**Kick-off memo: four-wheel robot chassis with suspension**

A group of technical universities needs one mobile base for its teaching labs and for light deliveries between buildings. It runs the machines itself, and its own technicians make and pay for the repairs. Students will treat the base as a small road vehicle, so it steers like a car and takes its commands by radio or over CAN.

We plan 300 a year. Aim for 2,400 euros to make each one, with no more than 60,000 euros of tooling. Processes and suppliers are open.

**Use**
- Payload 20 kg, carried for 2.6 hours of driving on one charge.
- At least 5.5 km/h on the level.
- Ramps of 10 degrees loaded and 30 degrees empty, and door thresholds of 30 mm loaded.
- Turning radius of 1 m or less, measured at the middle of the rear axle.
- Nothing between the wheels closer than 30 mm to the ground when loaded.
- IP22, from -20 to 50 °C.

**Size**
- No more than 600 mm long and 450 mm wide with the wheels in any position, to fit the lab lockers.
- No more than 20 kg, so that one person can lift it into a car.

**Interfaces**
- The existing payload plates bolt down with M5 slot nuts of slot size 6, in two rows 180 mm apart, and must slide fore and aft. Their seat is no more than 210 mm above the ground.
- One plug gives the payload 24 V, 12 V and CAN, with 10 A on each voltage. The system voltage is 24 V.

**Safety and repair**
- A stop button cuts drive and steering.
- The battery comes out without removing the payload, within five minutes and with hand tools.
- A damaged wheel or suspension part is replaced with hand tools.

---

## What ramps and thresholds ask

1. **Loads.** I budget 18 kg for the chassis. With 20 kg on top it weighs 373 N, or 93 N a wheel. The empty 30 degree ramp is the hard one: 18 × 9.81 × sin 30° = 88 N. On 140 mm tyres and two driven wheels that is 3.1 N m each. The loaded 10 degree ramp takes 2.3 N m. The brakes of point 14 may bring the chassis to 20 kg; the steep ramp then asks 20 × 9.81 × sin 30° × 0.07 / 2 = 3.4 N m a wheel, and the loaded one 2.4 N m.

2. **A threshold against one wheel.** A 70 mm radius meets a 30 mm edge at 55 degrees, so a loaded wheel is pushed back with 93.2 × tan 55.2° = 134 N. This sizes the steering.

## Getting torque to wheels that move

3. **Motors in the rear wheels.** One central motor with a differential would keep the wheels light. Its half shafts would have only 46 mm between the suspension pivots and would bend by 23 degrees in droop. I put a direct-drive motor in each rear wheel: 3.9 N m rated against 3.4 needed with brakes, with no gears to service. The price is heavier wheels on the springs.

4. **One hub for all wheels.** Hub, end cap, cover and tyre are the same front and rear, so each is made in one version. On driven wheels the rotor is bonded into the hub, and the encoder's magnet into the cover, so their spares come with these. The front hubs carry an unused motor bore. Two 6002 bearings stand 42 mm apart, centre to centre, on either side of the tyre's middle. A wave washer takes up their end float.

5. **Tyres.** Natural rubber of 55 Shore A stays elastic at -20 °C. The 30 degree ramp needs a grip of about 0.85, which calls for a soft tread. The tyres are bonded, so a worn one is changed with its hub.

## Keeping four wheels on the ground

6. **Double wishbones.** Trailing arms would lie where the front tyres swing at full lock. Equal, parallel wishbones keep the wheels upright and make all eight arms one part. They are 48.7 mm between pivots and give 25 mm of wheel travel.

7. **Springs.** The shock moves 0.626 mm per mm of wheel travel at ride height. A 14 N/mm spring thus gives 14 × 0.626² = 5.5 N/mm at the wheel, and more as the arm rises. The payload adds 49 N a wheel and takes about 8 of the 22 mm of bump travel.

## Steering like a car

8. **One servo, two tie rods.** A servo for each wheel would cost more, and the two could disagree. One crank turns 28 degrees each way and sets the inner wheel to 30 degrees and the outer to 23.4. The radius is 400 / tan 30° + 108 = 0.80 m from the inner wheel and 0.82 m from the outer.

9. **Torque.** The kingpin stands 48 mm inboard of the tyre's middle, because it must clear the hub shared with the motor wheels. One wheel on a threshold asks 134 N × 0.048 m = 6.4 N m. At full lock the tie rod acts at 31 mm on the knuckle and 40 mm on the crank, so the servo needs 6.4 × 40 / 31 = 8.3 N m, or 8.7 with 2 kg of brakes; it gives 9 rated and 27 peak. A harder blow turns it back. A shoulder on each knuckle stops the wheel at 32 degrees, before the tyre reaches the side pod.

## A tub between the wheels

10. **Battery crosswise.** The pack is 110 × 184 × 68 mm. Lengthwise, only 168 mm is free between servo and motor driver. Crosswise it slides out to the left between the tyres, under the payload. So the frame is 200 mm wide in the middle and 100 mm at the wheels.

11. **Welded sheet steel.** A cast tub would spend much of the tooling budget on one part. Laser-cut and bent 2 mm steel needs no tools of its own, and a university workshop can weld it. The mass limit allows it if the chassis keeps to its 18 kg and the brakes to 2 kg. Each suspension bracket is screwed through the wall into a 5 mm doubler, which takes its twist to floor and top plate. A ledge of the bracket under the floor takes the wheel load.

12. **Payload rails.** Two extruded rails with 6.2 mm slots stand 180 mm apart, with their tops at 186 mm. They also clamp the deck to the frame, with eight countersunk M4 screws. The payload's socket sits in the slanted underside of the nose, beside the charge socket. On the deck its plug would stand 171 + 36 = 207 mm high, 21 mm above the rails, and keep the plates from sliding. Under the nose it ends 58 mm above the ground and doesn't reach past the front tyres.

## Power, stop and leads

13. **Supply.** The 24 V, 10 Ah pack holds 240 Wh, so 2.6 hours allow a mean draw of 92 W. The power button closes a main relay. Behind it, two more relays in series feed motors and servo, each held through its own contact of the stop button: with only one, a welded contact would keep them live. At each start the controller checks that the last relay still blocks, and at each stop that the one before it has opened. After a weld it arms neither.

14. **No brake.** The motors brake and park, and the driver shorts their phases when the supply is cut. That slows the robot, but nothing holds it on a slope without power. Each wheel needs a spring-applied brake of at least 3.4 N m that closes when its supply is cut. The front pair must also slow the descent without locking the steered wheels: nose down on 30 degrees at 20 kg, the rear tyres hold at most 0.9 × 170 / 2 = 76.5 of 98 N. Their place in the hubs, the current that holds them open and a way to meter the front pair have still to be worked out. The model below lacks these brakes and can't be released without them.

15. **Leads.** Each motor lead leaves through the hollow axle, hangs in a drip loop that takes the wheel's travel, and enters the wall through a strain relief. Rubber gaiters close the tie rod holes.

## How each family is made

- **Frame, fascias, deck, tray:** laser-cut and bent. Frame and fascias are steel; deck and tray are 5052 aluminium. Bends have an inside radius of one sheet thickness.
- **Brackets, wishbones, carriers, uprights, knuckles, crank:** milled 6061, anodised. Even the 2,400 wishbones a year don't justify a casting die beside the moulds below. Inside corners suit a cutter.
- **Axle clamps:** milled 7075.
- **Axles, hubs, end caps, pins, tie rods, preload collars:** turned. Axles are C45, pins and tie rods 303 stainless, the rest 6061. The axles' seats and the pins are ground.
- **Springs:** coiled spring steel. **Battery pads and liners:** die-cut foam. **Boards:** FR4, etched and populated.
- **Pods, wheel covers, rail caps:** moulded ABS, with draft. **Lenses:** moulded acrylic. **Tyres:** moulded rubber.
- **Rails:** extruded 6063, sawn and milled.
- **Bought:** motors, encoders, servo, driver, converter, battery, dampers, bearings, bushes, rod ends, gaiters, buttons, sockets and fasteners.

## Order of assembly

1. Press in nuts and studs, stand walls and doublers by their tenons, weld and coat.
2. Build each wheel on its axle.
3. Fit fuse holders, converter and servo, then pass the tie rods through the walls.
4. Pin the wishbones to their brackets on the bench and screw these on. Add shocks and uprights, screw the tie rods to the knuckles, and clamp the axles.
5. Fit driver and electronics tray, and plug in the leads.
6. Fit the fascias with their lights, buttons and sockets.
7. Slide in the battery and shut its door.
8. Lower the deck, screw down the rails and fit the pods.

**Service.** The battery is behind two pod screws and four door screws, all M4 with one key size. Four clamp screws free a wheel. A rear wheel also has its plug inside the frame. To reach this or the boards, payload, pods, rails and deck come off first.

## Check against the brief

| Target | Verdict |
|---|---|
| Payload 20 kg | Carried within the spring travel if centred; an offset load and the frame's endurance to be tested |
| 2.6 h loaded | To be tested; 92 W mean is available, and must also hold the brakes open and feed the payload, whose mean draw the buyer has still to name |
| 5.5 km/h | Met: 246 rpm × π × 0.14 m = 108 m/min, or 6.5 km/h |
| Ramp 10° loaded | Met on torque: 2.4 of 3.9 N m with brakes |
| Ramp 30° empty | Met on torque: 3.4 of 3.9 N m with brakes; grip to be tested, and dry ground only; nose down, missed without front brakes |
| Threshold 30 mm loaded | Missed from a standstill: the front axle needs 268 N and the rear tyres hold about 168 N at a grip of 0.9, enough for 18 mm. With a run-up, to be tested. Front motors would cure it but, with their driver, add 2.2 kg and break the mass limit; will the buyer instead lay wedges of at most 10 degrees at doorsteps above 10 mm, the most that a grip of 0.6 climbs? |
| Turning radius 1 m | Met: about 0.82 m |
| 30 mm above ground | Met at rest: 35.5 mm under carriers and uprights. At full bump the brackets come down to 30.2 mm, less the tyre's squash: missed there once the tyre gives by more than 0.2 mm, so the bump rubber must stop the travel earlier |
| IP22, -20 to 50 °C | To be tested |
| 600 × 450 mm | Met: 540 × 405 mm straight, about 565 × 420 mm at full lock and bump |
| 20 kg | Not shown: the 18 kg without the brakes is a budget, and the model's masses have still to be summed. With the brakes, to be weighed: all four may add 2 kg at most |
| Slot nuts in rows 180 mm apart, seat within 210 mm | Met: 186 mm. With the payload plug under the nose nothing stands above the rails, so the plates slide freely |
| Payload supply | Provided, with a 10 A fuse for each voltage; to be tested. At the drive's 25 A peak the pack's 30 A fuse carries 25 + 10 + 10 × 12 / 24 = 40 A; how long it and the main relay stand that has to be worked out |
| Commands by radio or CAN | Provided: a 2.4 GHz receiver, and CAN at the payload and service sockets; to be tested |
| Stop cuts drive and steering | Met by two relays in series, each held by its own contact of the button: if one welds, the other still opens the rail. The controller checks each by itself, as a single weld doesn't keep the rail live, and reports it; no holding brake |
| Battery in five minutes | To be tested: six screws |
| Repair with hand tools | Met for wheels, wishbones and shocks. The kingpin is pressed in, so carrier and knuckle are changed as one unit; bushes need a press, so spare wishbones and carriers come with theirs in |
| 2,400 euros, 60,000 euros of tooling | Not costed: parts, labour, six moulds and the rail's die must be priced before release. Sheet frame, milled links, and shared wheels and wishbones serve it |

design.py (build123d, millimetres) builds the pieces and their assembly, and ends with product, the parts list, where each made piece names the folder of its shop programs. Its other words: bodies: what moves as one, the first standing still; joins: how the copies of a body hold; joints: a tree, each at 0 in the pose drawn; stops: copies that meet at the end of a range; loops: pins that close a linkage; rolls: how it runs on the floor; springs: their two ends; cables: drawn only; order: each copy with the way it comes from, and how far; show: about six seconds of the product at work; along: threaded on before the wire is fixed; bends: pressed aside as the other moves; carries: the load of its use; yearly: how many are made in a year; spec: the ratings, loads, sizes and flows of such a product; drives: what moves each axis; tools: tool points with their payload; tolerances: datums, sizes and fits that matter, by piece. Part 1 of 4:

FILE: design.py
"""Four-wheel Ackermann robot chassis. The nose points to -x, the left side is -y."""

import functools
import math

from build123d import *


# ---- Shoulder screws of the shocks
SHOULDER_SCREW_D = 6  # shoulder diameter, h8
SHOULDER_SCREW_L = 16  # shoulder length, +0.25 / 0
SHOULDER_SCREW_M = 5  # thread, major diameter
SHOULDER_SCREW_PITCH = 0.8  # thread pitch
SHOULDER_SCREW_B = 9.5  # thread length below the shoulder, neck included
SHOULDER_SCREW_NECK = 3.86  # neck diameter between thread and shoulder
SHOULDER_SCREW_NECKW = 2.4  # neck length, without thread
SHOULDER_SCREW_RELIEF = 2  # grinding relief under the head, where the shoulder doesn't guide
SHOULDER_SCREW_HEAD = 10  # head diameter
SHOULDER_SCREW_K = 4.5  # head height
SHOULDER_SCREW_HEX = 3  # hexagon socket, across flats
SHOULDER_SCREW_SOCKET = 2.4  # socket depth

# ---- Rod ends, of the wide-angle kind: they tilt 22 degrees
ROD_END_FEMALE_D = 5  # bore in the ball (H7)
ROD_END_FEMALE_TH = 5  # thread
ROD_END_FEMALE_B = 12  # ball width, over its collars
ROD_END_FEMALE_COLLAR = 7.5  # collar diameter
ROD_END_FEMALE_C = 6  # eye width
ROD_END_FEMALE_HEAD = 17  # eye diameter
ROD_END_FEMALE_BALL = 12.7  # ball diameter
ROD_END_FEMALE_H = 27  # ball's centre to the end of the shank
ROD_END_FEMALE_TL = 11  # thread length
ROD_END_FEMALE_NECK = 9  # shank diameter
ROD_END_FEMALE_AF = 9  # hexagon across flats
ROD_END_FEMALE_HEX = 4  # hexagon length

# ---- Strain relief bushings of the motor leads
STRAIN_RELIEF_BUSH_HOLE = 12  # panel hole, diameter
STRAIN_RELIEF_BUSH_FLATS = 10.8  # panel hole, across its two flats
STRAIN_RELIEF_BUSH_PANEL = 2.4  # thickest panel; the thinnest is 0.8
STRAIN_RELIEF_BUSH_HEAD = 15  # head, largest width
STRAIN_RELIEF_BUSH_HEAD_T = 6.4  # head stands out from the panel
STRAIN_RELIEF_BUSH_LENGTH = 16  # length in all
STRAIN_RELIEF_BUSH_CORD = 6  # round cord

# ---- Running gear
AXLE_X = 200
TRACK = 312
TYRE_R = 70
PIVOT_Y, PIVOT_Z = 62, 61  # lower inner pivot
KINGPIN_Y = 108  # outer pivots and kingpins
PIVOT_GAP = 50  # lower to upper pivot
OUTER_Z = TYRE_R - PIVOT_GAP / 2
ARM_L = math.hypot(KINGPIN_Y - PIVOT_Y, OUTER_Z - PIVOT_Z)
ARM_TILT = math.degrees(math.atan2(OUTER_Z - PIVOT_Z, KINGPIN_Y - PIVOT_Y))
DROOP, BUMP = 4, 26  # swing of the wishbones, 25 mm at the wheel
BLOCK_W = 22  # brackets, carriers and uprights
BOSS_R = 9.5
PIN_D, PIN_PLAY = 8, 0.03  # the greased pins slide in by hand, and their washers keep them
PIN_THREAD, PIN_DRILL = 11, 14
BUSH_OD, BUSH_L, BUSH_FLANGE, BUSH_T = 10, 7.5, 15, 1
END_PLAY = 0.1
FORK_GAP = BLOCK_W + 2 * (BUSH_T + END_PLAY)
ARM_W = FORK_GAP + 2 * (BUSH_L - BUSH_T)
PIN_L = ARM_W + 1  # the washers stay clear of the wishbone; the bushes' flanges locate it
ARM_R = 8.5
FORK_DEPTHS = (12, 22)  # from the inner and the outer pivot to the web
MILL_R = 3.5  # inside corners
LEAD_IN = 0.3
BRACKET_BASE, BRACKET_SPOT, SPOT_D = 8, 2, 10
BRACKET_SCREWS = (25, 69)  # above the lower pivot
BRACKET_LEDGE = 10  # reaches under the floor and takes the wheel load
RELIEF_R = 3.2

# ---- Shocks
TOP_EYE = (20, 98.5)  # from the lower inner pivot
LOW_EYE = (9.5, 63)  # from the lower outer pivot
EAR_R, EYE_R, EYE_PIN = 6.5, 5.5, SHOULDER_SCREW_D
CLEVIS_W, CLEVIS_CLEAR = 10, 0.7
DAMPER_D, DAMPER_BORE, DAMPER_ROD, DAMPER_TOP = 16, 12, 5, 7.5
COLLAR_D, COLLAR_T, COLLAR_AT = 26, 4, 9
DAMPER_THREAD = 11  # ends before the collar can close the spring's coils in bump
SPIGOT_D, SPIGOT_H = 19, 2  # centres the spring
SEAT_AT, SEAT_T = 9.5, 2
SPRING_OD, SPRING_WIRE, SPRING_COILS, SPRING_PRELOAD = 25, 2.8, 4, 3.2  # 14 N/mm: the payload takes a third of the bump travel
BUFFER_D, BUFFER_L, BUFFER_SQUEEZE = 14, 5, 2  # bump rubber


def shock_span(swing):
    """From the top eye to the lower eye (outward, up) with the wishbones swung up by so many degrees."""
    tilt = math.radians(ARM_TILT + swing)
    return Vector(ARM_L * math.cos(tilt), ARM_L * math.sin(tilt)) + Vector(LOW_EYE) - Vector(TOP_EYE)


SHOCK_L, SHOCK_LONG, SHOCK_SHORT = (shock_span(swing).length for swing in (0, -DROOP, BUMP))
SPRING_L = SHOCK_L - COLLAR_AT - COLLAR_T - SEAT_AT - SEAT_T

# ---- Knuckles and steering
KINGPIN_D, KINGPIN_L, KINGPIN_FIT = 6, 40, 0.02
KING_BUSH_OD, KING_BUSH_L, KING_BUSH_FLANGE = 8, 6, 12
KNUCKLE_H = PIVOT_GAP - 2 * (BOSS_R + BUSH_T + END_PLAY)
KNUCKLE_R, KNUCKLE_BACK = 6, 10
HUB_FACE = 20.5  # from the kingpin to the face next to the wheel
AXLE_D, AXLE_FLAT, AXLE_PLAY = 15, 6.5, 0.03
CLAMP_FACE = 6  # the axle's flat stands proud of this face, so the plate squeezes it
CLAMP_L, CLAMP_T = 16, 6  # its screws are tightened to 1.5 N m
CLAMP_PITCH = (8, 22)
CLAMP_PAD, CLAMP_RELIEF = 11, 1.3  # the pad lies between the two shoulders of the flat, so that a slack axle stays in
CLAMP_POCKET = (2 * (CLAMP_L + MILL_R + 0.5), KNUCKLE_H + 0.6)
STEER_ARM = (42, 6)  # behind and inboard of the kingpin
STEER_ARM_T, STEER_EYE_R = 7, 6
STEER_LOCK = 32  # the inner wheel's steering arm meets its carrier here, before the tyre can reach the pod
CARRIER_WEB = 6
SERVO_X = -118
CRANK_L, CRANK_SPREAD, CRANK_T, CRANK_R = 40, 9, 7, 18
CRANK_SWING = 28  # inner wheel 30 degrees, outer wheel 23
BALL_W, ROD_END_L, WASHER_T = ROD_END_FEMALE_B, ROD_END_FEMALE_H, 1
OUTER_BALL_Z = TYRE_R + (STEER_ARM_T + BALL_W) / 2
INNER_BALL_X, INNER_BALL_Z = SERVO_X - CRANK_L, 104.5  # the toe changes by 0.35 degrees from empty to loaded
TIE_L = math.dist((-AXLE_X + STEER_ARM[0], KINGPIN_Y - STEER_ARM[1], OUTER_BALL_Z), (INNER_BALL_X, CRANK_SPREAD, INNER_BALL_Z))
TIE_ENGAGED, TIE_THREAD, TIE_D = 9, 15, 6
TIE_ROD_L = TIE_L - 2 * (ROD_END_L - TIE_ENGAGED)
TIE_RELIEF_D, TIE_RELIEF_W = 3.8, 2
SERVO_D, SERVO_H, SERVO_HOLES, SERVO_SOCKET = 57, 50, (54, 54), (10, 20, 30)
HORN_D, HORN_T, HORN_PCD, HORN_SCREWS, HORN_THREAD = 35, 1.5, 27, 6, 7
HORN_PILOT, HORN_PIN = 8, 4  # centre the crank and drive it
GAITER_D, GAITER_Z, GAITER_LIP, GAITER_NECK = 36, 95, 2, (12, 17)  # the neck grips the inner rod end, so far from its ball
GAITER_FOLDS, GAITER_WALL = (10, 15, 9, 14, 8, 12.5, 7, 11), 1.5  # inner radii, deep enough to follow the tie rod from lock to lock

# ---- Wheels: z runs outward from the middle of the tyre
TYRE_W, TYRE_SHOULDER = 52, 4
TREADS, GROOVE_DEPTH = 36, 1.2
GROOVE_W = (0.6, 2)  # at the floor and at the top: the draft strips off the four segments of the mould
ZIGZAG, STEP_FROM, STEP_TO = 2.2, 11, 15.7
POCKETS, POCKET_R, POCKET_D, POCKET_DEPTH = 44, 61.7, 6.2, 3
DIMPLE_RS, DIMPLE_D = (59.2, 64.4), 1.6
RIM_R, RIM_W, FLANGE_R = 55, 46, 56.5
WHEEL_SCREW_R, CAP_SCREWS, COVER_SCREWS = 52, 6, 3
WHEEL_THREAD, WHEEL_DRILL = 8.5, 11
BEARING_OD, BEARING_W, BEARING_LAND, BEARING_FIT = 32, 9, 20.4, 0.02  # 6002, sealed, C3; the turning outer ring has an N6 seat
INNER_BEARING_Z, OUTER_BEARING_Z = -24, 18
BEARING_BOSS_R, BEARING_RELIEF_R = 20, 13.5
BEARING_SPRING, BEARING_SPRING_T, BEARING_SPRING_H = (15.3, 20), 0.3, 0.8  # wave washer that takes up the end float
ROTOR_OD, ROTOR_L, MAGNETS, MAGNET_T, AIR_GAP = 98, 22, 30, 2, 0.5
STATOR_OD, STATOR_L, SLOTS, STATOR_FIT = 88, 20, 27, 0.04
STATOR_BORE, AXLE_COLLAR = 18, 20
STATOR_SEAT = STATOR_BORE + STATOR_FIT
HUB_BORE = ROTOR_OD + 0.06  # bond line of the magnet ring
HUB_TOP, HUB_PILOT_H = 29, 1.5
CAP_PILOT_H, CAP_PLAY = 3, 0.06
CAP_BOSS_R, CAP_BEVEL = 17, 1
CAP_BOSS_H = 0.2  # runs clear of the upright with the axle right in and the wave washer flat
AXLE_BORE, AXLE_PORT, AXLE_PORT_Z, AXLE_PORT_FLOOR, AXLE_MOUTH = 8, 9, -9, 1.5, 10  # cable way
ENCODER_SEAT, AXLE_END, ENCODER_D, ENCODER_Z = 12, 36, 28, (30, 39)
KINGPIN_Z = KINGPIN_Y - TRACK / 2
COVER_TOP, COVER_R, COVER_CONE, COVER_FACE_R = 46.5, 46.5, 38.5, 31.5
COVER_WALL, COVER_FLANGE_T = 2.2, 2.8
COVER_FILLET, COVER_BOSS_FILLET = 3, 1.2  # inside corners, and the root of the magnet's boss
COVER_RINGS = (26.5, 17.5, 11.5, 7.5)
COVER_PILOT_R = 44.5
MAGNET_D, MAGNET_H, MAGNET_Z = 6, 3, 40.5

# ---- Welded frame
STEEL = 2
FLOOR_Z = 63 + STEEL
DECK_Z, DECK_T, SHEET = 171, 2, 1.5
TOP_Z = DECK_Z - DECK_T
WALL_H = TOP_Z - STEEL - FLOOR_Z
TUB_X, TUB_Y, SPINE_Y, TAPER = 93, 100, 50, 55
SPINE_X = TUB_X + (TUB_Y - SPINE_Y) / math.tan(math.radians(TAPER))
SEAM = 0.5  # between the walls and the fascias
DOUBLER_W, DOUBLER_T, DOUBLER_CORNER = 40, 5, 19  # carries the twist of a suspension bracket into floor and top plate
TENON_W, TENON_L, TENON_PLAY = 10, 1.8, 0.3  # wall and doubler stand in floor and top plate by these
TENON_X = AXLE_X - (DOUBLER_W - TENON_W) / 2
FLOOR_LIP = 18
TOP_Y, TOP_EAR_Y, TOP_EAR_W, TOP_EAR_L = 104, 66, 20, 35
TOP_EAR_NECK, TOP_EAR_WING = 15, 3  # the shock's screw passes beside the neck; the wing gives the nut its edge
HATCH_X, HATCH_Y, HATCH_END, HATCH_NECK = 80, 81, 221, 39
MOTOR_LEAD, RADIO_LEAD = (144, 116), (-28, 148)  # x, z
LIGHT_LEAD, LIGHT_NOTCH = (248, 127.5), 10  # open at the wall's end, so that a fascia comes off with its leads
DOOR_W, DOOR_H, DOOR_SCREWS, DOOR_OPENING = 146, 96, (130, 72), (116, 90)
DOOR_Z = FLOOR_Z + DOOR_H / 2 - 1

# ---- Fascias and lights
FASCIA_X, FASCIA_Y, FASCIA_LOW, FASCIA_HIGH = 264, 90, 116, 145
WING_ANGLE, WING_L = 63, 20.5
PANEL_ANGLE, PANEL_L = 40, 36
CHIN_ANGLE, CHIN_L, CHIN_WAIST = 45, 73, 61
CHIN_SCREW, PANEL_SCREW = (42, 64.5), (71, 11.5)  # across, and from the bend
SOCKET_AT, SOCKET_D, PANEL_PLAY = 39, 20, 0.6
CHARGE_X = -32  # the charge socket sits beside the payload's, under the nose
BUTTON_Y, BUTTON_AT, BUTTON_D, STOP_TRAVEL, START_TRAVEL = 28.5, 19, 19, 3, 1.5
STATUS, STATUS_AT = (22, 7), 8.5
BAR_LIGHT, CORNER_LIGHT, CORNER_LIGHT_Z = (90, 10.5), (24, 9.2), {-1: 125, 1: 129.5}  # at the nose and at the tail
LENS_RIM, LENS_BACK, LENS_POCKET, LENS_PLAY = 2, 4.5, 3, 0.35
WALL_END = FASCIA_X - SHEET - SEAM
FLOOR_END = FASCIA_X - (FASCIA_LOW - FLOOR_Z) - (SHEET + STEEL) * math.sqrt(2)
TOP_END = FASCIA_X - (TOP_Z - FASCIA_HIGH) / math.tan(math.radians(PANEL_ANGLE)) - SHEET / math.sin(math.radians(PANEL_ANGLE))

# ---- Deck, rails and pods
DECK_Y, NOSE_X, TAIL_X = 110, -247, 248
NOSE_ANGLE, NOSE_DROP, NOSE_Y, NOSE_LIP = 45, 20, 91, 9
TAIL_ANGLE, TAIL_L, TAIL_LIP = 12, 22, 9
NOTCH_X, NOTCH_Y, NOTCH_MOUTH = 237, 45, 70
SKIRT_Z, TAB_X, TAB_Z = 161, 118, 113
TAB_HOLES, TAB_HOLE_D = ((114.5, 134.5), (114.5, 118)), 3
RAIL_L, RAIL_W, RAIL_H, RAIL_Y = 428, 40, 15, 90
RAIL_WALL, RAIL_FLOOR = 2, 4
RAIL_SLOT, RAIL_CHAMBER = 6.2, 11  # T-slot for M5 slot nuts of slot size 6
RAIL_SCREWS, RAIL_ACCESS = (-200, -69, 69, 200), 9.2  # countersunk, so that slot nuts slide over them
RAIL_ENTRY_DEPTH = RAIL_WALL + 1  # the nuts go in over the end screws, where the lips are milled away
CAP_L, CAP_FLAT, CAP_TIP, CAP_WALL, CAP_NOTCH = 30.5, 4.5, 1, 1.8, (3, 22)
CAP_FILLET, CAP_BOSS_FILLET = 1, 0.5  # inside corners, and the root of the screw boss
CAP_X = RAIL_L / 2 + 0.5
CAP_SCREW_X, CAP_SCREW_DEPTH = 6.5, 11.4  # from below; the rail's end keeps the cap straight
POD_X, POD_Y, POD_TOP, POD_LOW = 123, 168, 170, 67
POD_SHOULDER, POD_BELLY = 148.5, 105.5
POD_SWEEP, POD_LEAN = 38, 6.3  # of the end facets, in plan and in side view
POD_WALL, POD_DRAFT = 2.5, 2
POD_FILLET = 1.5  # inside corners
POD_POCKET_FILLET = 1.25  # root of the tab that takes the screw
POD_POCKET = ((97.5, 111), (123, 140), (111, 69))  # x, z
POD_SCREW, POD_EDGE, WAVE_WASHER_T = (103.5, 110), 110, 0.5
POD_RECESS = ((57, 92.5), (84, 69), 1.2)

# ---- Electrics
BATTERY, PAD, PAD_R, PAD_Z = (110, 184, 68), (100, 36, 10), 5, 22  # the door squeezes each pad by 3
BATTERY_Y = -STEEL / 2
BATTERY_SOCKET, BATTERY_SOCKET_AT, BATTERY_PLUG_L = (12, 15.5, 8), (-35, -85), 14  # XT60; it lies in the open once the pack is drawn out by 25
BATTERY_PIN, BATTERY_PIN_PITCH = (3.5, 7), 7.2
STRAP_W, STRAP_T, STRAP_Z, STRAP_LOOP = 20, 1, 43, (90, 5)  # round the pack; its loop lies folded behind the door
LINER, LINER_X = (12, 130, 3), 35  # under the tray: soft foam faced with slip film, squeezed by 0.5
TRAY_X, TRAY_Y, TRAY_H, TRAY_FOOT = 58, 76, 72, 15
TRAY_STUDS, STUD_L = (133, 120), 12
BOARD, BOARD_HOLES, BOARD_Y, BOARD_T, STANDOFF_L = (100, 72), (92, 64), 38, 1.6, 8
BOARD_Z = FLOOR_Z + TRAY_H - SHEET + STANDOFF_L
DRIVER, DRIVER_X, DRIVER_HOLES = (92, 72, 30), 146, (106, 56)
CONVERTER, CONVERTER_Z, CONVERTER_HOLES = (54, 56, 24), 109, (0, 70)  # on the left wall, where it narrows to the nose
FOOT_T = 3  # mounting feet of driver, servo and converter
CRANK_Z = FLOOR_Z + SERVO_H + HORN_T
CRANK_DROP = CRANK_Z - INNER_BALL_Z - BALL_W / 2
RECEIVER, RECEIVER_AT = (36, 22, 10), (10, 118)
FUSE_D, FUSE_L, FUSE_TABS, FUSE_X, FUSE_ZS = 12, 29, 6, -80, (124, 98)  # 24 V and 12 V of the payload, behind the right pod
CLIP_Z, CLIP_STAND = 146, 6
DRIVER_INLET_X, DRIVER_OUTLET_X, DRIVER_SOCKET_Y, DRIVER_SOCKET = 112, 182, 21, (16, 14, 14)
MOTOR_PLUG, MOTOR_PLUG_NOSE = (10.5, 18), (8, 8)  # passes the upright's bore and the wall's hole
# The sockets on the boards' edges: the way each faces, and its place along the edge
POWER_SOCKETS = {"battery": (0, -18), "driver": (0, -1), "power button": (0, 12), "stop button": (0, 22), "charger": (180, 19), "payload": (180, -4), "converter": (180, -20),
                 "servo": (180, -31)}
CONTROL_SOCKETS = {"driver": (0, -20), "service": (0, -8), "rear left": (0, 3), "status": (0, 12), "rear right": (0, 21), "receiver": (90, -RADIO_LEAD[0]),
                   "supply": (180, 20), "servo": (180, 7), "payload": (180, -4), "front lights": (180, -15)}
LINK_AT = (5, 28)  # the upright sockets of the lead between the two boards
LIGHT_PADS_Y, BAR_PADS_X = -3, 36

CLEAR = {3: 3.4, 4: 4.5, 5: 5.5}
WIDE = {4: 5, 5: 5.8}  # clearance holes that meet bent or welded work
COUNTERSINK = {3: 6.72, 4: 8.96}
CLINCH = {4: (5.4, 7.9)}  # hole and body of the self-clinching nuts
STANDOFF_D = 4.2
EDGE_BREAK = 0.3  # on the cut edges of deck, floor and rails, which are too long to tumble
SIDES = (-1, 1)
UP = (Align.CENTER, Align.CENTER, Align.MIN)
DOWN = (Align.CENTER, Align.CENTER, Align.MAX)


# ---------------------------------------------------------------- drawing aids
def tan(degrees):
    return math.tan(math.radians(degrees))


def sin(degrees):
    return math.sin(math.radians(degrees))


def cos(degrees):
    return math.cos(math.radians(degrees))


def grid(dx, dy, x=0, y=0):
    """The corners of a rectangle about x, y."""
    return sorted({(x + i * dx / 2, y + j * dy / 2) for i in SIDES for j in SIDES})


def ring(radius, count, start=0):
    return [(radius * cos(start + 360 * k / count), radius * sin(start + 360 * k / count)) for k in range(count)]


def across(half):
    """An outline from its half at +x."""
    return [*half, *[(-x, y) for x, y in reversed(half) if x]]


def along(half):
    """An outline from its half at +y."""
    return [*half, *[(x, -y) for x, y in reversed(half) if y]]


def shrunk(outline, by):
    """An anticlockwise outline with each side moved inward."""
    points = [Vector(p) for p in outline]
    normals = [(b - a).normalized().rotate(Axis.Z, 90) for a, b in zip(points, points[1:] + points[:1])]
    return [p + (m + n) * (by / (1 + m.dot(n))) for p, m, n in zip(points, normals[-1:] + normals, normals)]


def tangent_outline(circles):
    """A face round circles (x, y, r), anticlockwise, joined by their tangents; r < 0 is a hollow."""
    lines = []
    for (x0, y0, r0), (x1, y1, r1) in zip(circles, circles[1:] + circles[:1]):
        way = math.atan2(y1 - y0, x1 - x0) - math.asin((r1 - r0) / math.hypot(x1 - x0, y1 - y0))
        ahead, out = Vector(math.cos(way), math.sin(way)), Vector(math.sin(way), -math.cos(way))
        lines.append((Vector(x0, y0) + out * r0, Vector(x1, y1) + out * r1, ahead))
    edges = []
    for (start, end, ahead), (following, _, _) in zip(lines, lines[1:] + lines[:1]):
        edges.append(Edge.make_line(start, end))
        if (following - end).length > 1e-6:
            edges.append(Edge.make_tangent_arc(end, ahead, following))
    return Face(Wire(edges))


def turned(profile, mode=Mode.ADD):
    """Revolves the (r, z) profile about z."""
    revolve(Face(Wire.make_polygon([(r, 0, z) for r, z in profile])), Axis.Z, mode=mode)


def drill(plane, places, d, depth, lead_in=0.0):
    """Flat-ended holes into the plane, with a chamfer at the mouth."""
    with Locations(plane), Locations(*places):
        Cylinder(d / 2, depth, align=DOWN, mode=Mode.SUBTRACT)
        if lead_in:
            Cone(d / 2, d / 2 + lead_in, lead_in, align=DOWN, mode=Mode.SUBTRACT)


def tapped(plane, places, d, core, thread, depth):
    """Blind tapped holes into the plane: the thread, and the tap drill below it."""
    drill(plane, places, d, thread)
    drill(plane, places, core, depth)


def countersunk(plane, places, d, depth):
    """Holes for screws to ISO 10642."""
    drill(plane, places, CLEAR[d], depth, (COUNTERSINK[d] - CLEAR[d]) / 2)


def setback(angle, t):
    """From the corner of two sheet faces to the start of the bend. The inside radius is t."""
    return (2 * t if angle > 0 else t) * tan(abs(angle) / 2)


def flange(face, at, heading, angle):
    """The plane of a flange that leaves the face at a corner, y along it. The sheet lies below its planes; a positive angle bends down."""
    out = face.x_dir * cos(heading) + face.y_dir * sin(heading)
    return Plane(face.from_local_coords(at), out.cross(face.z_dir), face.z_dir * cos(angle) + out * sin(angle))


def bend(plane, angle, t, width, middle=0.0):
    """The bend at the root of a flange."""
    y = setback(angle, t)
    section = Face(Wire.make_polygon([(middle + x * width / 2, y, z) for x, z in ((-1, 0), (1, 0), (1, -t), (-1, -t))]))
    axis = Axis(plane.from_local_coords((0, y, -2 * t if angle > 0 else t)), plane.x_dir * math.copysign(1, angle))
    revolve(plane * section, axis, abs(angle))


def panel(plane, outline, t):
    """A flat of sheet below the plane."""
    extrude(plane * Face(Wire.make_polygon(outline)), t, dir=-plane.z_dir)


def lip(face, start, end, angle, t, depth, skew=0.0):
    """A narrow flange on the straight edge of a flat, which lies to the left of start to end."""
    edge = Vector(end) - Vector(start)
    heading = math.degrees(math.atan2(edge.Y, edge.X)) - 90
    root, half = setback(angle, t), edge.length / 2 - 0.5
    plane = flange(face, (Vector(start) + Vector(end)) / 2 + Vector(cos(heading), sin(heading)) * root, heading, angle)
    bend(plane, angle, t, 2 * half)
    shift = skew * (depth - root)
    panel(plane, [(-half, root), (half, root), (half + shift, depth), (-half + shift, depth)], t)


def cut_edges(sheet, t):
    """The edges along each straight cut of a sheet piece, but for the small steps of its bend reliefs."""
    def through(edge):
        return edge.geom_type == GeomType.LINE and abs(edge.length - t) < 1e-6

    cuts = sheet.faces().filter_by(GeomType.PLANE).filter_by(lambda face: face.area > t and any(map(through, face.edges())))
    return {face: face.edges().filter_by(lambda edge: not through(edge)) for face in cuts}


# The fascia's flats: x across, y up, z outward from the middle of its upright face
FASCIA_H = FASCIA_HIGH - FASCIA_LOW
FASCIA_Z = (FASCIA_HIGH + FASCIA_LOW) / 2
PANEL = flange(Plane.XY, (0, FASCIA_H / 2), 90, 90 - PANEL_ANGLE)
CHIN = flange(Plane.XY, (0, -FASCIA_H / 2), -90, CHIN_ANGLE)
WINGS = {side: flange(Plane.XY, (side * FASCIA_Y, 0), 90 - 90 * side, WING_ANGLE) for side in SIDES}
CORNER_LIGHTS = {(end, side): WINGS[side].location * Pos(side * (FASCIA_Z - CORNER_LIGHT_Z[end]), WING_L / 2) for end in SIDES for side in SIDES}
ENDS = {end: Plane((end * FASCIA_X, 0, FASCIA_Z), (0, end, 0), (end, 0, 0)).location for end in SIDES}
CHIN_SCREWS = [(side * CHIN_SCREW[0], CHIN_SCREW[1]) for side in SIDES]
PANEL_SCREWS = [(side * PANEL_SCREW[0], PANEL_SCREW[1]) for side in SIDES]
RAIL_HOLES = [(x, side * RAIL_Y) for side in SIDES for x in RAIL_SCREWS]
CAP_HOLES = grid(2 * (CAP_X + CAP_SCREW_X), 2 * RAIL_Y)
TRAY_HOLES = grid(*TRAY_STUDS)
FOOT_HOLES = grid(*SERVO_HOLES, SERVO_X) + grid(*DRIVER_HOLES, DRIVER_X)
HORN_HOLES = ring(HORN_PCD / 2, HORN_SCREWS, 180 / HORN_SCREWS)
FUSE_HOLES = [(-FUSE_X, z - FLOOR_Z) for z in FUSE_ZS]
STANDOFFS = grid(*BOARD_HOLES, 0, -BOARD_Y) + grid(*BOARD_HOLES, 0, BOARD_Y)
CLAMP_HOLES = grid(*CLAMP_PITCH, HUB_FACE - CLAMP_L / 2)

# A wall's slanted flats, and the converter's seat on the outside of one
SLANT = (TUB_Y - SPINE_Y) / sin(TAPER)
TAPERS = {way: flange(Plane.XY, (way * TUB_X, WALL_H / 2), 90 - 90 * way, TAPER) for way in SIDES}
CONVERTER_SEAT = TAPERS[-1].location * Pos(CONVERTER_Z - FLOOR_Z - WALL_H / 2, (SLANT + setback(-TAPER, STEEL)) / 2) * Rot(0, 0, 90)


def under_fascia(flat, end, z):
    """The inner face of a fascia's flat, for a frame plate whose origin lies at height z."""
    return Plane(Pos(0, 0, -z) * ENDS[end] * flat.offset(-SHEET).location)


# ---------------------------------------------------------------- frame
def mortises():
    """Each takes the tenons of a wall and its doubler."""
    with Locations(*grid(2 * TENON_X, 2 * SPINE_Y - STEEL - DOUBLER_T)):
        Rectangle(TENON_W + TENON_PLAY, STEEL + DOUBLER_T + TENON_PLAY, mode=Mode.SUBTRACT)


def tenon(x, y, way):
    """The corners of a tenon on the lower edge (way 1) or the upper edge (way -1) of an outline."""
    return [(x - way * TENON_W / 2, y), (x - way * TENON_W / 2, y - way * TENON_L), (x + way * TENON_W / 2, y - way * TENON_L), (x + way * TENON_W / 2, y)]


def make_floor(brushed=True):
    end = FLOOR_END - setback(-CHIN_ANGLE, STEEL)
    with BuildPart() as floor:
        with BuildSketch() as plan:
            Polygon(*along([(x, y) for x, y in across([(end, SPINE_Y), (SPINE_X, SPINE_Y), (TUB_X, TUB_Y)])]), align=None)
            fillet(plan.vertices().filter_by(lambda v: abs(v.X) < end - 1), 2 * STEEL)
            mortises()
            with Locations(*grid(0, 2 * CRANK_SPREAD, INNER_BALL_X)):
                Circle(5, mode=Mode.SUBTRACT)  # way in for the tie rods' screws, and drain
        extrude(amount=-STEEL)
        drill(Plane.XY, TRAY_HOLES + FOOT_HOLES, 4, STEEL)  # flush-head studs
        for way in SIDES:
            chin = flange(Plane.XY, (way * FLOOR_END, 0), 90 - 90 * way, -CHIN_ANGLE)
            bend(chin, -CHIN_ANGLE, STEEL, 2 * SPINE_Y)
            panel(chin, across([(SPINE_Y, setback(-CHIN_ANGLE, STEEL)), (SPINE_Y, FLOOR_LIP)]), STEEL)
            drill(under_fascia(CHIN, way, FLOOR_Z), CHIN_SCREWS, CLINCH[4][0], STEEL)
        if brushed:  # the holes stay sharp, so that studs and clinch nuts grip
            chamfer([edge for edges in cut_edges(floor, STEEL).values() for edge in edges], EDGE_BREAK)
    return floor.part


def make_wall(front):
    """x along the frame, y up from the floor, z outward; the nose lies toward front * x."""
    spine = Plane.XY.offset(SPINE_Y - TUB_Y)
    outer, inner = setback(TAPER, STEEL), setback(-TAPER, STEEL)
    with BuildPart() as wall:
        panel(Plane.XY, across([(TUB_X - outer, 0), (TUB_X - outer, WALL_H)]), STEEL)
        for way, taper in TAPERS.items():
            bend(taper, TAPER, STEEL, WALL_H)
            panel(taper, across([(WALL_H / 2, outer), (WALL_H / 2, SLANT - inner)]), STEEL)
            bend(flange(taper, (0, SLANT), 90, -TAPER), -TAPER, STEEL, WALL_H)
            top = TOP_END + STEEL / tan(PANEL_ANGLE) - SEAM / sin(PANEL_ANGLE)
            outline = [(SPINE_X + inner, 0), *tenon(TENON_X, 0, 1), (FLOOR_END - 1, 0), (FLOOR_END + 1, 1), (WALL_END, WALL_END - FLOOR_END),
                       (WALL_END, WALL_H - (WALL_END - top) * tan(PANEL_ANGLE)), (top, WALL_H), *tenon(TENON_X, WALL_H, -1), (SPINE_X + inner, WALL_H)]
            panel(spine, [(way * x, y) for x, y in outline], STEEL)
            drill(spine, [(way * AXLE_X, PIVOT_Z + z - FLOOR_Z) for z in BRACKET_SCREWS], WIDE[5], STEEL)
        drill(spine, [(-front * INNER_BALL_X, GAITER_Z - FLOOR_Z)], GAITER_D, STEEL)
        with BuildSketch(spine):
            with Locations(*[(way * WALL_END, LIGHT_LEAD[1] - FLOOR_Z) for way in SIDES]):
                SlotCenterToCenter(2 * (WALL_END - LIGHT_LEAD[0]), LIGHT_NOTCH)
        extrude(amount=-STEEL, mode=Mode.SUBTRACT)
        with BuildSketch(spine):
            with Locations((-front * MOTOR_LEAD[0], MOTOR_LEAD[1] - FLOOR_Z)):
                Circle(STRAIN_RELIEF_BUSH_HOLE / 2)
                Rectangle(2 * STRAIN_RELIEF_BUSH_HOLE, STRAIN_RELIEF_BUSH_FLATS, mode=Mode.INTERSECT)
        extrude(amount=-STEEL, mode=Mode.SUBTRACT)
    return wall.part


def make_left_wall():
    with BuildPart() as wall:
        add(make_wall(-1))
        with BuildSketch():
            RectangleRounded(DOOR_OPENING[0], 2 * DOOR_OPENING[1], 3)  # the battery slides out here
        extrude(amount=-STEEL, mode=Mode.SUBTRACT)
        drill(Plane.XY, grid(*DOOR_SCREWS, 0, DOOR_Z - FLOOR_Z), CLINCH[4][0], STEEL)
        drill(Plane(CONVERTER_SEAT), grid(*CONVERTER_HOLES), 4, STEEL)  # flush-head studs
    return wall.part


def make_right_wall():
    with BuildPart() as wall:
        add(make_wall(1))
        drill(Plane.XY, [(-RADIO_LEAD[0], RADIO_LEAD[1] - FLOOR_Z)], AXLE_PORT, STEEL)  # takes the same cable bush as the axles' ports
        drill(Plane.XY, FUSE_HOLES, FUSE_D + PANEL_PLAY, STEEL)
    return wall.part


def make_top_plate():
    root = setback(PANEL_ANGLE, STEEL)
    with BuildPart() as plate:
        with BuildSketch() as plan:
            RectangleRounded(2 * (TOP_END - root - 1), 2 * TOP_Y, 3)
            with Locations((0, -TOP_EAR_Y), (0, TOP_EAR_Y)):
                Rectangle(2 * (TOP_END - root), TOP_EAR_W)
            with BuildSketch(mode=Mode.SUBTRACT) as hatch:
                Polygon(*along(across([(HATCH_END, HATCH_NECK), (SPINE_X - 6, HATCH_NECK), (HATCH_X + 14, HATCH_Y)])), align=None)
                fillet(hatch.vertices(), 4)
            with Locations(*CAP_HOLES, *grid(2 * (AXLE_X - STEER_ARM[0]), 2 * (KINGPIN_Y - STEER_ARM[1]))):
                Circle(4, mode=Mode.SUBTRACT)  # room for the caps' screws; a key reaches the tie rods
            mortises()
        extrude(amount=-STEEL)
        drill(Plane.XY, RAIL_HOLES, CLINCH[4][0], STEEL)
        for way in SIDES:
            for side in SIDES:
                ear = flange(Plane.XY, (way * TOP_END, side * TOP_EAR_Y), 90 - 90 * way, PANEL_ANGLE)
                bend(ear, PANEL_ANGLE, STEEL, TOP_EAR_W)
                half, wing = TOP_EAR_W / 2, TOP_EAR_W / 2 + TOP_EAR_WING
                outline = [(half, root), (half, TOP_EAR_NECK), (wing, TOP_EAR_NECK + TOP_EAR_WING), (wing, TOP_EAR_L - 2), (wing - 2, TOP_EAR_L), (2 - half, TOP_EAR_L), (-half, TOP_EAR_L - 2), (-half, root)]
                panel(ear, [(-way * side * x, y) for x, y in outline], STEEL)
            drill(under_fascia(PANEL, way, TOP_Z), PANEL_SCREWS, CLINCH[4][0], STEEL)
    return plate.part


def make_doubler():
    """x from the axle toward nose or tail, y up from the floor. The cut corner clears the chin's nut."""
    half, x = DOUBLER_W / 2, TENON_X - AXLE_X
    with BuildPart() as doubler:
        panel(Plane.XY, [*tenon(x, 0, 1)[1:], (half - DOUBLER_CORNER, 0), (half, DOUBLER_CORNER), (half, WALL_H), *tenon(x, WALL_H, -1)[:3]], DOUBLER_T)
        drill(Plane.XY, [(0, PIVOT_Z + z - FLOOR_Z) for z in BRACKET_SCREWS], 5, DOUBLER_T)  # tapped
    return doubler.part


def make_battery_door():
    with BuildPart() as door:
        with BuildSketch():
            RectangleRounded(DOOR_W, DOOR_H, 5)
        extrude(amount=-STEEL)
        drill(Plane.XY, grid(*DOOR_SCREWS), CLEAR[4], STEEL)
    return door.part


def make_foam(size):
    with BuildPart() as foam:
        with BuildSketch():
            RectangleRounded(*size[:2], PAD_R)
        extrude(amount=-size[2])
    return foam.part


def make_battery_pad():
    return make_foam(PAD)


def make_battery_liner():
    return make_foam(LINER)


def make_tray():
    """Bridges the battery, keeps it in place and carries the boards."""
    outer, inner = setback(90, SHEET), setback(-90, SHEET)
    with BuildPart() as tray:
        panel(Plane.XY, across([(TRAY_X - outer, -TRAY_Y), (TRAY_X - outer, TRAY_Y)]), SHEET)
        for way in SIDES:
            leg = flange(Plane.XY, (way * TRAY_X, 0), 90 - 90 * way, 90)
            bend(leg, 90, SHEET, 2 * TRAY_Y)
            panel(leg, across([(TRAY_Y, outer), (TRAY_Y, TRAY_H - SHEET - inner)]), SHEET)
            foot = flange(leg, (0, TRAY_H - SHEET), 90, -90)
            bend(foot, -90, SHEET, 2 * TRAY_Y)
            panel(foot, across([(TRAY_Y, inner), (TRAY_Y, TRAY_FOOT - 2), (TRAY_Y - 2, TRAY_FOOT)]), SHEET)
        drill(Plane.XY, STANDOFFS, STANDOFF_D, SHEET)
        drill(Plane.XY.offset(SHEET - TRAY_H), TRAY_HOLES, WIDE[4], SHEET)
    return tray.part


# ---------------------------------------------------------------- skin
def make_fascia(end):
    """The shell that nose and tail share."""
    side, top, low = setback(WING_ANGLE, SHEET), setback(90 - PANEL_ANGLE, SHEET), setback(CHIN_ANGLE, SHEET)
    depth = WING_L * sin(WING_ANGLE)
    narrow = FASCIA_Y - side - 0.5
    wide = narrow + (depth + 0.5) / tan(WING_ANGLE)  # the seams at the wings stay 0.5 open
    with BuildPart() as fascia:
        panel(Plane.XY, across([(FASCIA_Y - side, low - FASCIA_H / 2), (FASCIA_Y - side, FASCIA_H / 2 - top)]), SHEET)
        bend(PANEL, 90 - PANEL_ANGLE, SHEET, 2 * narrow)
        panel(PANEL, across([(narrow, top), (wide, depth / cos(PANEL_ANGLE)), (wide, PANEL_L)]), SHEET)
        bend(CHIN, CHIN_ANGLE, SHEET, 2 * narrow)
        panel(CHIN, across([(narrow, low), (wide, depth / sin(CHIN_ANGLE)), (SPINE_Y - 0.5, CHIN_WAIST), (SPINE_Y - 0.5, CHIN_L)]), SHEET)
        for way, wing in WINGS.items():
            root = FASCIA_H / 2 - top - 0.5
            bend(wing, WING_ANGLE, SHEET, 2 * root)
            near = (side + 1) * sin(WING_ANGLE)
            outline = [(root, side), (FASCIA_H / 2 + near, side + 1), (FASCIA_H / 2 + depth, WING_L),
                       (-FASCIA_H / 2 - depth * tan(PANEL_ANGLE), WING_L), (-FASCIA_H / 2 - near * tan(PANEL_ANGLE), side + 1), (-root, side)]
            panel(wing, [(way * x, y) for x, y in outline], SHEET)
            with BuildSketch(CORNER_LIGHTS[end, way]):
                SlotOverall(*CORNER_LIGHT)
            extrude(amount=-SHEET, mode=Mode.SUBTRACT)
        drill(CHIN, CHIN_SCREWS, WIDE[4], SHEET)
        drill(CHIN, [(0, SOCKET_AT)], SOCKET_D + PANEL_PLAY, SHEET)
        drill(PANEL, PANEL_SCREWS, WIDE[4], SHEET)
    return fascia.part


def make_front_fascia():
    with BuildPart() as fascia:
        add(make_fascia(-1))
        with BuildSketch():
            SlotOverall(*BAR_LIGHT)
        extrude(amount=-SHEET, mode=Mode.SUBTRACT)
        drill(CHIN, [(CHARGE_X, SOCKET_AT)], SOCKET_D + PANEL_PLAY, SHEET)
    return fascia.part


def make_rear_fascia():
    with BuildPart() as fascia:
        add(make_fascia(1))
        with BuildSketch(PANEL):
            with Locations((0, STATUS_AT)):
                SlotOverall(*STATUS)
            with Locations(*[(side * BUTTON_Y, BUTTON_AT) for side in SIDES]):
                Circle((BUTTON_D + PANEL_PLAY) / 2)
        extrude(amount=-SHEET, mode=Mode.SUBTRACT)
    return fascia.part


def make_lens(size):
    """Stands flush in its slot; the rim is bonded behind the sheet, and the pocket takes the LEDs."""
    length, width = size
    with BuildPart() as lens:
        with BuildSketch():
            SlotOverall(length - 2 * LENS_PLAY, width - 2 * LENS_PLAY)
        extrude(amount=SHEET)
        with BuildSketch():
            SlotOverall(length + 2 * LENS_RIM, width + 2 * LENS_RIM)
        extrude(amount=-LENS_BACK, taper=1)
        with BuildSketch(Plane.XY.offset(-LENS_BACK)):
            SlotOverall(length, width)
        extrude(amount=LENS_POCKET, taper=1, mode=Mode.SUBTRACT)
    return lens.part


def make_bar_lens():
    return make_lens(BAR_LIGHT)


def make_corner_lens():
    return make_lens(CORNER_LIGHT)


def make_deck(brushed=True):
    square, nose_root, tail_root = setback(90, DECK_T), setback(NOSE_ANGLE, DECK_T), setback(TAIL_ANGLE, DECK_T)
    edge, first, last = DECK_Y - square, NOSE_X + nose_root, TAIL_X - tail_root
    tip = TAIL_X + TAIL_L * cos(TAIL_ANGLE)
    notch = NOTCH_Y + (NOTCH_MOUTH - NOTCH_Y) * (last - NOTCH_X) / (tip - NOTCH_X)
    with BuildPart() as deck:
        panel(Plane.XY, along([(first, edge), (last, edge), (last, notch), (NOTCH_X, NOTCH_Y)]), DECK_T)

        # nose, with a lip on its three free edges
        nose = flange(Plane.XY, (NOSE_X, 0), 180, NOSE_ANGLE)
        run = NOSE_DROP / sin(NOSE_ANGLE) - nose_root
        near, far = (edge - 0.5, nose_root), (NOSE_Y - 1.5, run)
        bend(nose, NOSE_ANGLE, DECK_T, 2 * near[0])
        panel(nose, across([near, far]), DECK_T)
        fall = math.degrees(math.atan2(NOSE_DROP, math.hypot(NOSE_DROP, DECK_Y - NOSE_Y)))
        upright = math.degrees(math.acos(sin(NOSE_ANGLE) * math.sin(math.atan2(DECK_Y - NOSE_Y, NOSE_DROP))))
        lip(nose, far, (-far[0], run), 90 - NOSE_ANGLE, DECK_T, NOSE_LIP)
        lip(nose, near, far, upright, DECK_T, NOSE_LIP * cos(fall), -tan(fall))
        lip(nose, (-far[0], run), (-near[0], nose_root), upright, DECK_T, NOSE_LIP * cos(fall), tan(fall))

        for side in SIDES:
            # tail wing beside the notch for the buttons
            wing = flange(Plane.XY, (TAIL_X, 0), 0, TAIL_ANGLE)
            bend(wing, TAIL_ANGLE, DECK_T, edge - 0.5 - notch, side * (edge - 0.5 + notch) / 2)
            inner = [(side * NOTCH_MOUTH, TAIL_L), (side * (notch + 2), tail_root + 2)]
            panel(wing, [(side * notch, tail_root), (side * (edge - 0.5), tail_root), (side * (DECK_Y - 1), 4), (side * (DECK_Y - 1), TAIL_L), *inner], DECK_T)
            lip(wing, *inner[::side], 90, DECK_T, TAIL_LIP)

            # skirt, with the legs that carry the pod
            skirt = flange(Plane.XY, (0, side * DECK_Y), 90 * side, 90)
            bend(skirt, 90, DECK_T, last - first - 1, side * (first + last) / 2)
            leg = [(TAB_X + 21, SKIRT_Z), (TAB_X, SKIRT_Z - 22), (TAB_X, TAB_Z + 3), (TAB_X - 3, TAB_Z), (POD_EDGE, TAB_Z),
                   (POD_EDGE, POD_SCREW[1] - 7), (POD_SCREW[0] - 7, POD_SCREW[1] - 7), (POD_SCREW[0] - 14, SKIRT_Z - 5)]
            tail = [(first + 0.5, DECK_Z - square), (last - 0.5, DECK_Z - square), (tip - 0.5, DECK_Z - TAIL_L * sin(TAIL_ANGLE) - DECK_T - 0.5),
                    (tip - 0.5, DECK_Z - TAIL_L * sin(TAIL_ANGLE) - DECK_T - 2), (TAIL_X, SKIRT_Z - 7), (TAIL_X - 14, SKIRT_Z)]
            panel(skirt, [(side * x, DECK_Z - z) for x, z in [*tail, *across(leg), (first + 0.5, SKIRT_Z)]], DECK_T)
            drill(skirt, [(way * x, DECK_Z - z) for x, z in TAB_HOLES for way in SIDES], TAB_HOLE_D, DECK_T)
            drill(skirt, [(way * POD_SCREW[0], DECK_Z - POD_SCREW[1]) for way in SIDES], CLINCH[4][0], DECK_T)

        drill(Plane.XY, RAIL_HOLES, WIDE[4], DECK_T)
        drill(Plane.XY, CAP_HOLES, CLEAR[3], DECK_T)
        if brushed:  # the short cuts deep in the corner seams are drawn square
            seams = []
            broken = deck.edges().filter_by(GeomType.CIRCLE).filter_by(lambda edge: abs(2 * edge.radius - TAB_HOLE_D) < 1e-6)
            for cut, edges in cut_edges(deck, DECK_T).items():
                if cut.normal_at().Z > 0.9:  # a skirt's upper edge, under its tail wing
                    seams += edges
                elif cut.area > 3 * DECK_T ** 2 or abs(cut.center().X) < NOTCH_X or cut.center().X > tip - 1:
                    broken += edges
            chamfer(broken, EDGE_BREAK)
            for seam in seams:
                with BuildSketch(Plane(seam @ 0, x_dir=(0, 1, 0), z_dir=seam % 0)):
                    RegularPolygon(EDGE_BREAK, 4)
                extrude(amount=seam.length, mode=Mode.SUBTRACT)
    return deck.part


def rail_section():
    void = RAIL_W / 2 - RAIL_CHAMBER / 2 - 2 * RAIL_WALL
    with BuildSketch() as section:
        with Locations((0, RAIL_H / 2)):
            Rectangle(RAIL_W, RAIL_H)
            with GridLocations(RAIL_W - 2 * RAIL_WALL - void, 0, 2, 1):
                Rectangle(void, RAIL_H - 2 * RAIL_WALL, mode=Mode.SUBTRACT)
        Polygon(*across([(RAIL_CHAMBER / 2, RAIL_FLOOR), (RAIL_CHAMBER / 2, RAIL_H - RAIL_WALL), (RAIL_SLOT / 2, RAIL_H - RAIL_WALL), (RAIL_SLOT / 2, RAIL_H)]), align=None, mode=Mode.SUBTRACT)
        fillet(section.vertices(), 0.6)
    return section.sketch


def make_rail():
    with BuildPart() as rail:
        extrude(Plane.YZ * rail_section(), RAIL_L / 2, both=True)
        places = [(x, 0) for x in RAIL_SCREWS]
        drill(Plane.XY.offset(RAIL_H), places[1:-1], RAIL_ACCESS, RAIL_ENTRY_DEPTH, EDGE_BREAK)
        for width, depth, taper in ((RAIL_CHAMBER, RAIL_ENTRY_DEPTH, 0), (RAIL_CHAMBER + 2 * EDGE_BREAK, EDGE_BREAK, 45)):  # way in for the slot nuts, and its broken edge
            with BuildSketch(Plane.XY.offset(RAIL_H)):
                with Locations(*grid(RAIL_L, 0)):
                    SlotCenterToCenter(RAIL_L - 2 * RAIL_SCREWS[-1], width)
            extrude(amount=-depth, taper=taper, mode=Mode.SUBTRACT)
        with BuildSketch(Plane.XZ):  # the sawn ends' upper edges
            with Locations(*grid(RAIL_L, 0, 0, RAIL_H)):
                RegularPolygon(EDGE_BREAK, 4)
        extrude(amount=RAIL_W / 2, both=True, mode=Mode.SUBTRACT)
        countersunk(Plane.XY.offset(RAIL_FLOOR), places, 4, RAIL_FLOOR)
    return rail.part


def above_rim(edges):
    """The edges of a moulding's room that reach above its parting at z = 0."""
    return edges.filter_by(lambda edge: edge.bounding_box().max.Z > 0.1)


def cap_body(inset=0.0):
    """The wedge of a rail cap, or the room in it. x runs away from the rail."""
    slope = (RAIL_H - CAP_TIP) / (CAP_L - CAP_FLAT)
    drop = inset * math.hypot(1, slope)
    length = CAP_L - (CAP_NOTCH[0] + inset if inset else 0)
    with BuildPart() as body:
        with BuildSketch():
            with Locations(((inset + length) / 2, 0)):
                Rectangle(length - inset, RAIL_W - 2 * inset)
            if not inset:
                Polygon(*along([(CAP_L + 1, CAP_NOTCH[1] / 2 + CAP_NOTCH[0] + 1), (CAP_L - CAP_NOTCH[0], CAP_NOTCH[1] / 2)]), align=None, mode=Mode.SUBTRACT)
        extrude(amount=RAIL_H - inset, taper=1)
        split(bisect_by=Plane((CAP_FLAT, 0, RAIL_H - drop), z_dir=(slope, 0, 1)), keep=Keep.BOTTOM)
    return body.part


def make_rail_cap():
    with BuildPart() as cap:
        add(cap_body())
        with BuildPart(mode=Mode.SUBTRACT) as room:
            add(cap_body(CAP_WALL))
            fillet(above_rim(room.edges()), CAP_FILLET)
            with Locations((CAP_SCREW_X, 0)):
                Cone(2.9, 3.1, RAIL_H, align=UP, mode=Mode.SUBTRACT)  # screw boss
            fillet(above_rim(room.faces().filter_by(GeomType.CONE).edges()).filter_by(GeomType.LINE, reverse=True), CAP_BOSS_FILLET)
        with Locations((CAP_SCREW_X, 0)):
            Cone(1.2, 1.1, CAP_SCREW_DEPTH, align=UP, mode=Mode.SUBTRACT)  # pilot of the tapping screw
    return cap.part

def pod_body(inset=0.0):
    """The outer shape of a pod, or the room in it. x along the robot, y up from the floor, z outward from the skirt."""
    reach = POD_Y - DECK_Y
    with BuildPart() as body:
        with BuildSketch(Plane.ZY) as section:
            with BuildLine():
                roof = Line((-inset * 2, POD_TOP + inset * 2 * tan(POD_DRAFT)), (10, POD_TOP - 10 * tan(POD_DRAFT)))
                TangentArc(roof @ 1, (reach, POD_SHOULDER), tangent=roof % 1)
                Polyline((reach, POD_SHOULDER), (reach, POD_BELLY), (3, POD_LOW), (-inset * 2, POD_LOW - (3 + inset * 2) * tan(POD_DRAFT)), roof @ 0)
            make_face()
            if inset:
                offset(amount=-inset, kind=Kind.INTERSECTION)
        extrude(amount=POD_X + 10, both=True)
        for way in SIDES:
            facet = Plane((way * POD_X, POD_TOP, 0), z_dir=(way, -tan(POD_LEAN), tan(POD_SWEEP)))
            split(bisect_by=facet.offset(-inset), keep=Keep.BOTTOM)
    return body.part


def pod_pocket(way, grow=0.0):
    """The screw pocket at one end of a pod, or the block of wall round it."""
    apex, high, low = (Vector(way * x, z) for x, z in POD_POCKET)
    with BuildPart() as pocket:
        with BuildSketch(Plane.XY.offset(POD_WALL - 3 * grow)):
            Polygon(apex, apex + (high - apex) * 2, (way * 2 * POD_X, apex.Y), apex + (low - apex) * 2, align=None)
            if grow:
                offset(amount=grow, kind=Kind.INTERSECTION)
        extrude(amount=POD_Y - DECK_Y, taper=-POD_DRAFT)
        if not grow:
            fillet(pocket.edges().filter_by(lambda edge: edge.distance_to((apex.X, apex.Y, POD_WALL)) < 0.1), POD_POCKET_FILLET)
    return pocket.part


@functools.cache
def pod_outside():
    (top_x, top_z), (low_x, low_z), depth = POD_RECESS
    belly = Plane((0, POD_LOW, 3), z_dir=(0, DECK_Y + 3 - POD_Y, POD_BELLY - POD_LOW))
    with BuildPart() as outside:
        add(pod_body())
        for way in SIDES:
            add(pod_pocket(way), mode=Mode.SUBTRACT)
            apex, high, low = (Vector(x, z) for x, z in POD_POCKET)
            crossing = [apex + (end - apex) * ((POD_EDGE - apex.X) / (end.X - apex.X)) for end in (high, low)]
            window = (crossing[0] - Vector(0, 0.5), high + (high - apex) - Vector(0, 0.5), low + (low - apex) + Vector(0.5, 0), crossing[1] + Vector(0, 1.6))
            with BuildSketch():  # the skirt's tab shows here
                Polygon(*[(way * p.X, p.Y) for p in window], align=None)
            extrude(amount=POD_WALL + POD_POCKET_FILLET, mode=Mode.SUBTRACT)
            with Locations((way * POD_SCREW[0], POD_SCREW[1], POD_WALL)):
                Cone(4.6, 4.4, 1, align=UP)
            drill(Plane.XY.offset(POD_WALL + 1), [(way * POD_SCREW[0], POD_SCREW[1])], WIDE[4], POD_WALL + 1)
        with BuildPart(mode=Mode.SUBTRACT):  # recess in the belly
            with BuildSketch(Plane.XY.offset(3.5)):
                Polygon(*across([(top_x, top_z - 1), (2 * low_x - top_x, 2 * low_z - top_z)]), align=None)
            extrude(amount=POD_Y - DECK_Y, taper=-POD_DRAFT)
            split(bisect_by=belly.offset(-depth), keep=Keep.TOP)
    return outside.part


def make_pod():
    with BuildPart() as pod:
        add(pod_outside())
        with BuildPart(mode=Mode.SUBTRACT) as room:
            add(pod_body(POD_WALL + 0.3))
            for way in SIDES:
                add(pod_pocket(way, POD_WALL), mode=Mode.SUBTRACT)
            fillet(above_rim(room.edges()), POD_FILLET)
    return pod.part


# ---------------------------------------------------------------- suspension: x outward, y up, z along the pivots
FRONT_FACE = Plane.XY.offset(BLOCK_W / 2)
BACK_FACE = Plane((0, 0, -BLOCK_W / 2), (1, 0, 0), (0, 0, -1))


def pivot_block(outline, eye):
    """Extrudes a bracket or upright, with the bores of its two pivot pins and of the shock's shoulder screw."""
    extrude(outline, BLOCK_W / 2, both=True)
    drill(FRONT_FACE, [(0, 0), (0, PIVOT_GAP)], PIN_D, BLOCK_W, LEAD_IN)
    drill(BACK_FACE, [(0, 0), (0, -PIVOT_GAP)], PIN_D, 1, LEAD_IN)
    drill(FRONT_FACE, [eye], 5, BLOCK_W)
    drill(FRONT_FACE, [eye], EYE_PIN + 0.03, BLOCK_W / 2, LEAD_IN)


def make_bracket():
    back, ledge = SPINE_Y - PIVOT_Y, FLOOR_Z - STEEL - PIVOT_Z
    face, hollow, boss = back + BRACKET_BASE, 4.5, BOSS_R - 0.5
    clear = boss + hollow + 0.1
    with BuildPart() as bracket:
        with BuildSketch(mode=Mode.PRIVATE) as outline:
            add(tangent_outline([(0, 0, boss), (face + hollow, clear, -hollow), (face + hollow, PIVOT_GAP - clear, -hollow), (0, PIVOT_GAP, boss),
                                 (face + hollow, PIVOT_GAP + clear, -hollow), (face + 6, BRACKET_SCREWS[1] + 6, -6), (*TOP_EYE, EAR_R),
                                 (back + 2, TOP_EYE[1] + EAR_R - 2, 2), (back, ledge, 0), (back - BRACKET_LEDGE + 1, ledge - 1, 1), (back - BRACKET_LEDGE + 2, ledge - 4, 2)]))
            with Locations((back - 1.8, ledge + 1.8)):
                Circle(RELIEF_R, mode=Mode.SUBTRACT)
        pivot_block(outline.sketch, TOP_EYE)
        with Locations((TOP_EYE[0] - EYE_R - CLEVIS_CLEAR, TOP_EYE[1])):
            Box(2 * EAR_R + 2, 40, CLEVIS_W, align=(Align.MIN, Align.CENTER, Align.CENTER), mode=Mode.SUBTRACT)
        base = Plane((face, 0, 0), (0, 1, 0), (1, 0, 0))
        drill(base, [(y, 0) for y in BRACKET_SCREWS], WIDE[5], BRACKET_BASE)
        drill(base, [(y, 0) for y in BRACKET_SCREWS], SPOT_D, BRACKET_SPOT)
    return bracket.part


def make_mirrored_bracket():
    """For the other diagonal, so that every upper shock screw faces nose or tail."""
    with BuildPart() as bracket:
        add(make_bracket())
        mirror(about=Plane.XY, mode=Mode.REPLACE)
    return bracket.part


def make_wishbone():
    """Upper and lower wishbones are alike. The origin is the inner pivot."""
    with BuildPart() as arm:
        with BuildSketch():
            with Locations((ARM_L / 2, 0)):
                SlotCenterToCenter(ARM_L, 2 * ARM_R)
        extrude(amount=ARM_W / 2, both=True)
        with BuildSketch(Plane.XZ):
            with Locations((FORK_DEPTHS[0] - ARM_L / 2, 0), (1.5 * ARM_L - FORK_DEPTHS[1], 0)):
                RectangleRounded(ARM_L, FORK_GAP, MILL_R)
        extrude(amount=ARM_R, both=True, mode=Mode.SUBTRACT)
        drill(Plane.XY.offset(ARM_W / 2), [(0, 0), (ARM_L, 0)], BUSH_OD, ARM_W)
    return arm.part


def make_pivot_pin():
    with BuildPart() as pin:
        Cylinder((PIN_D - PIN_PLAY) / 2, PIN_L)
        chamfer(pin.edges().filter_by(GeomType.CIRCLE), LEAD_IN)
        for way in SIDES:
            tapped(Plane((0, 0, way * PIN_L / 2), z_dir=(0, 0, way)), [(0, 0)], 5, 4.2, PIN_THREAD, PIN_DRILL)
    return pin.part


CLEVIS_FLOOR = LOW_EYE[1] - EYE_R - CLEVIS_CLEAR


def low_clevis():
    with Locations((0, CLEVIS_FLOOR)):
        Box(50, 2 * EAR_R + 2, CLEVIS_W, align=(Align.CENTER, Align.MIN, Align.CENTER), mode=Mode.SUBTRACT)


def make_carrier():
    """The C between the front wishbones, in which the knuckle steers."""
    throat, back = MILL_R - BOSS_R, 3 - BOSS_R - CARRIER_WEB
    with BuildPart() as carrier:
        pivot_block(tangent_outline([(0, 0, BOSS_R), (BOSS_R - 1, BOSS_R - 1, 1), (throat, BOSS_R + MILL_R, -MILL_R), (throat, PIVOT_GAP - BOSS_R - MILL_R, -MILL_R),
                                     (BOSS_R - 1, PIVOT_GAP - BOSS_R + 1, 1), (*LOW_EYE, EAR_R), (0, PIVOT_GAP, BOSS_R), (back, PIVOT_GAP - 12, 3), (back, 12, 3)]), LOW_EYE)
        low_clevis()
        drill(Plane((0, CLEVIS_FLOOR, 0), z_dir=(0, 1, 0)), [(0, 0)], KING_BUSH_OD, CLEVIS_FLOOR + BOSS_R)
    return carrier.part


def make_rear_upright():
    middle = PIVOT_GAP / 2
    with BuildPart() as upright:
        pivot_block(tangent_outline([(0, 0, BOSS_R), (HUB_FACE - 3, middle - 18, 3), (HUB_FACE - 3, middle + 18, 3), (*LOW_EYE, EAR_R), (0, PIVOT_GAP, BOSS_R)]), LOW_EYE)
        low_clevis()
        with BuildSketch(FRONT_FACE):  # pocket for the clamp plate
            with Locations((HUB_FACE, middle)):
                RectangleRounded(*CLAMP_POCKET, MILL_R)
        extrude(amount=CLAMP_FACE - BLOCK_W / 2, mode=Mode.SUBTRACT)
        drill(Plane((HUB_FACE, middle, 0), z_dir=(1, 0, 0)), [(0, 0)], AXLE_D + AXLE_PLAY, HUB_FACE + BOSS_R, LEAD_IN)
        drill(FRONT_FACE, [(x, middle + y) for x, y in CLAMP_HOLES], 4, BLOCK_W)
    return upright.part


KNUCKLE_EYE = (-STEER_ARM[1], -STEER_ARM[0])
KNUCKLE_CORNERS = [(HUB_FACE - 1, 1 - KNUCKLE_BACK, 1), (HUB_FACE - 0.5, CLAMP_FACE - 0.5, 0.5), (0, 0, KNUCKLE_R)]
KNUCKLE_BODY = [*KNUCKLE_CORNERS, (8, 3 - KNUCKLE_BACK, 3)]
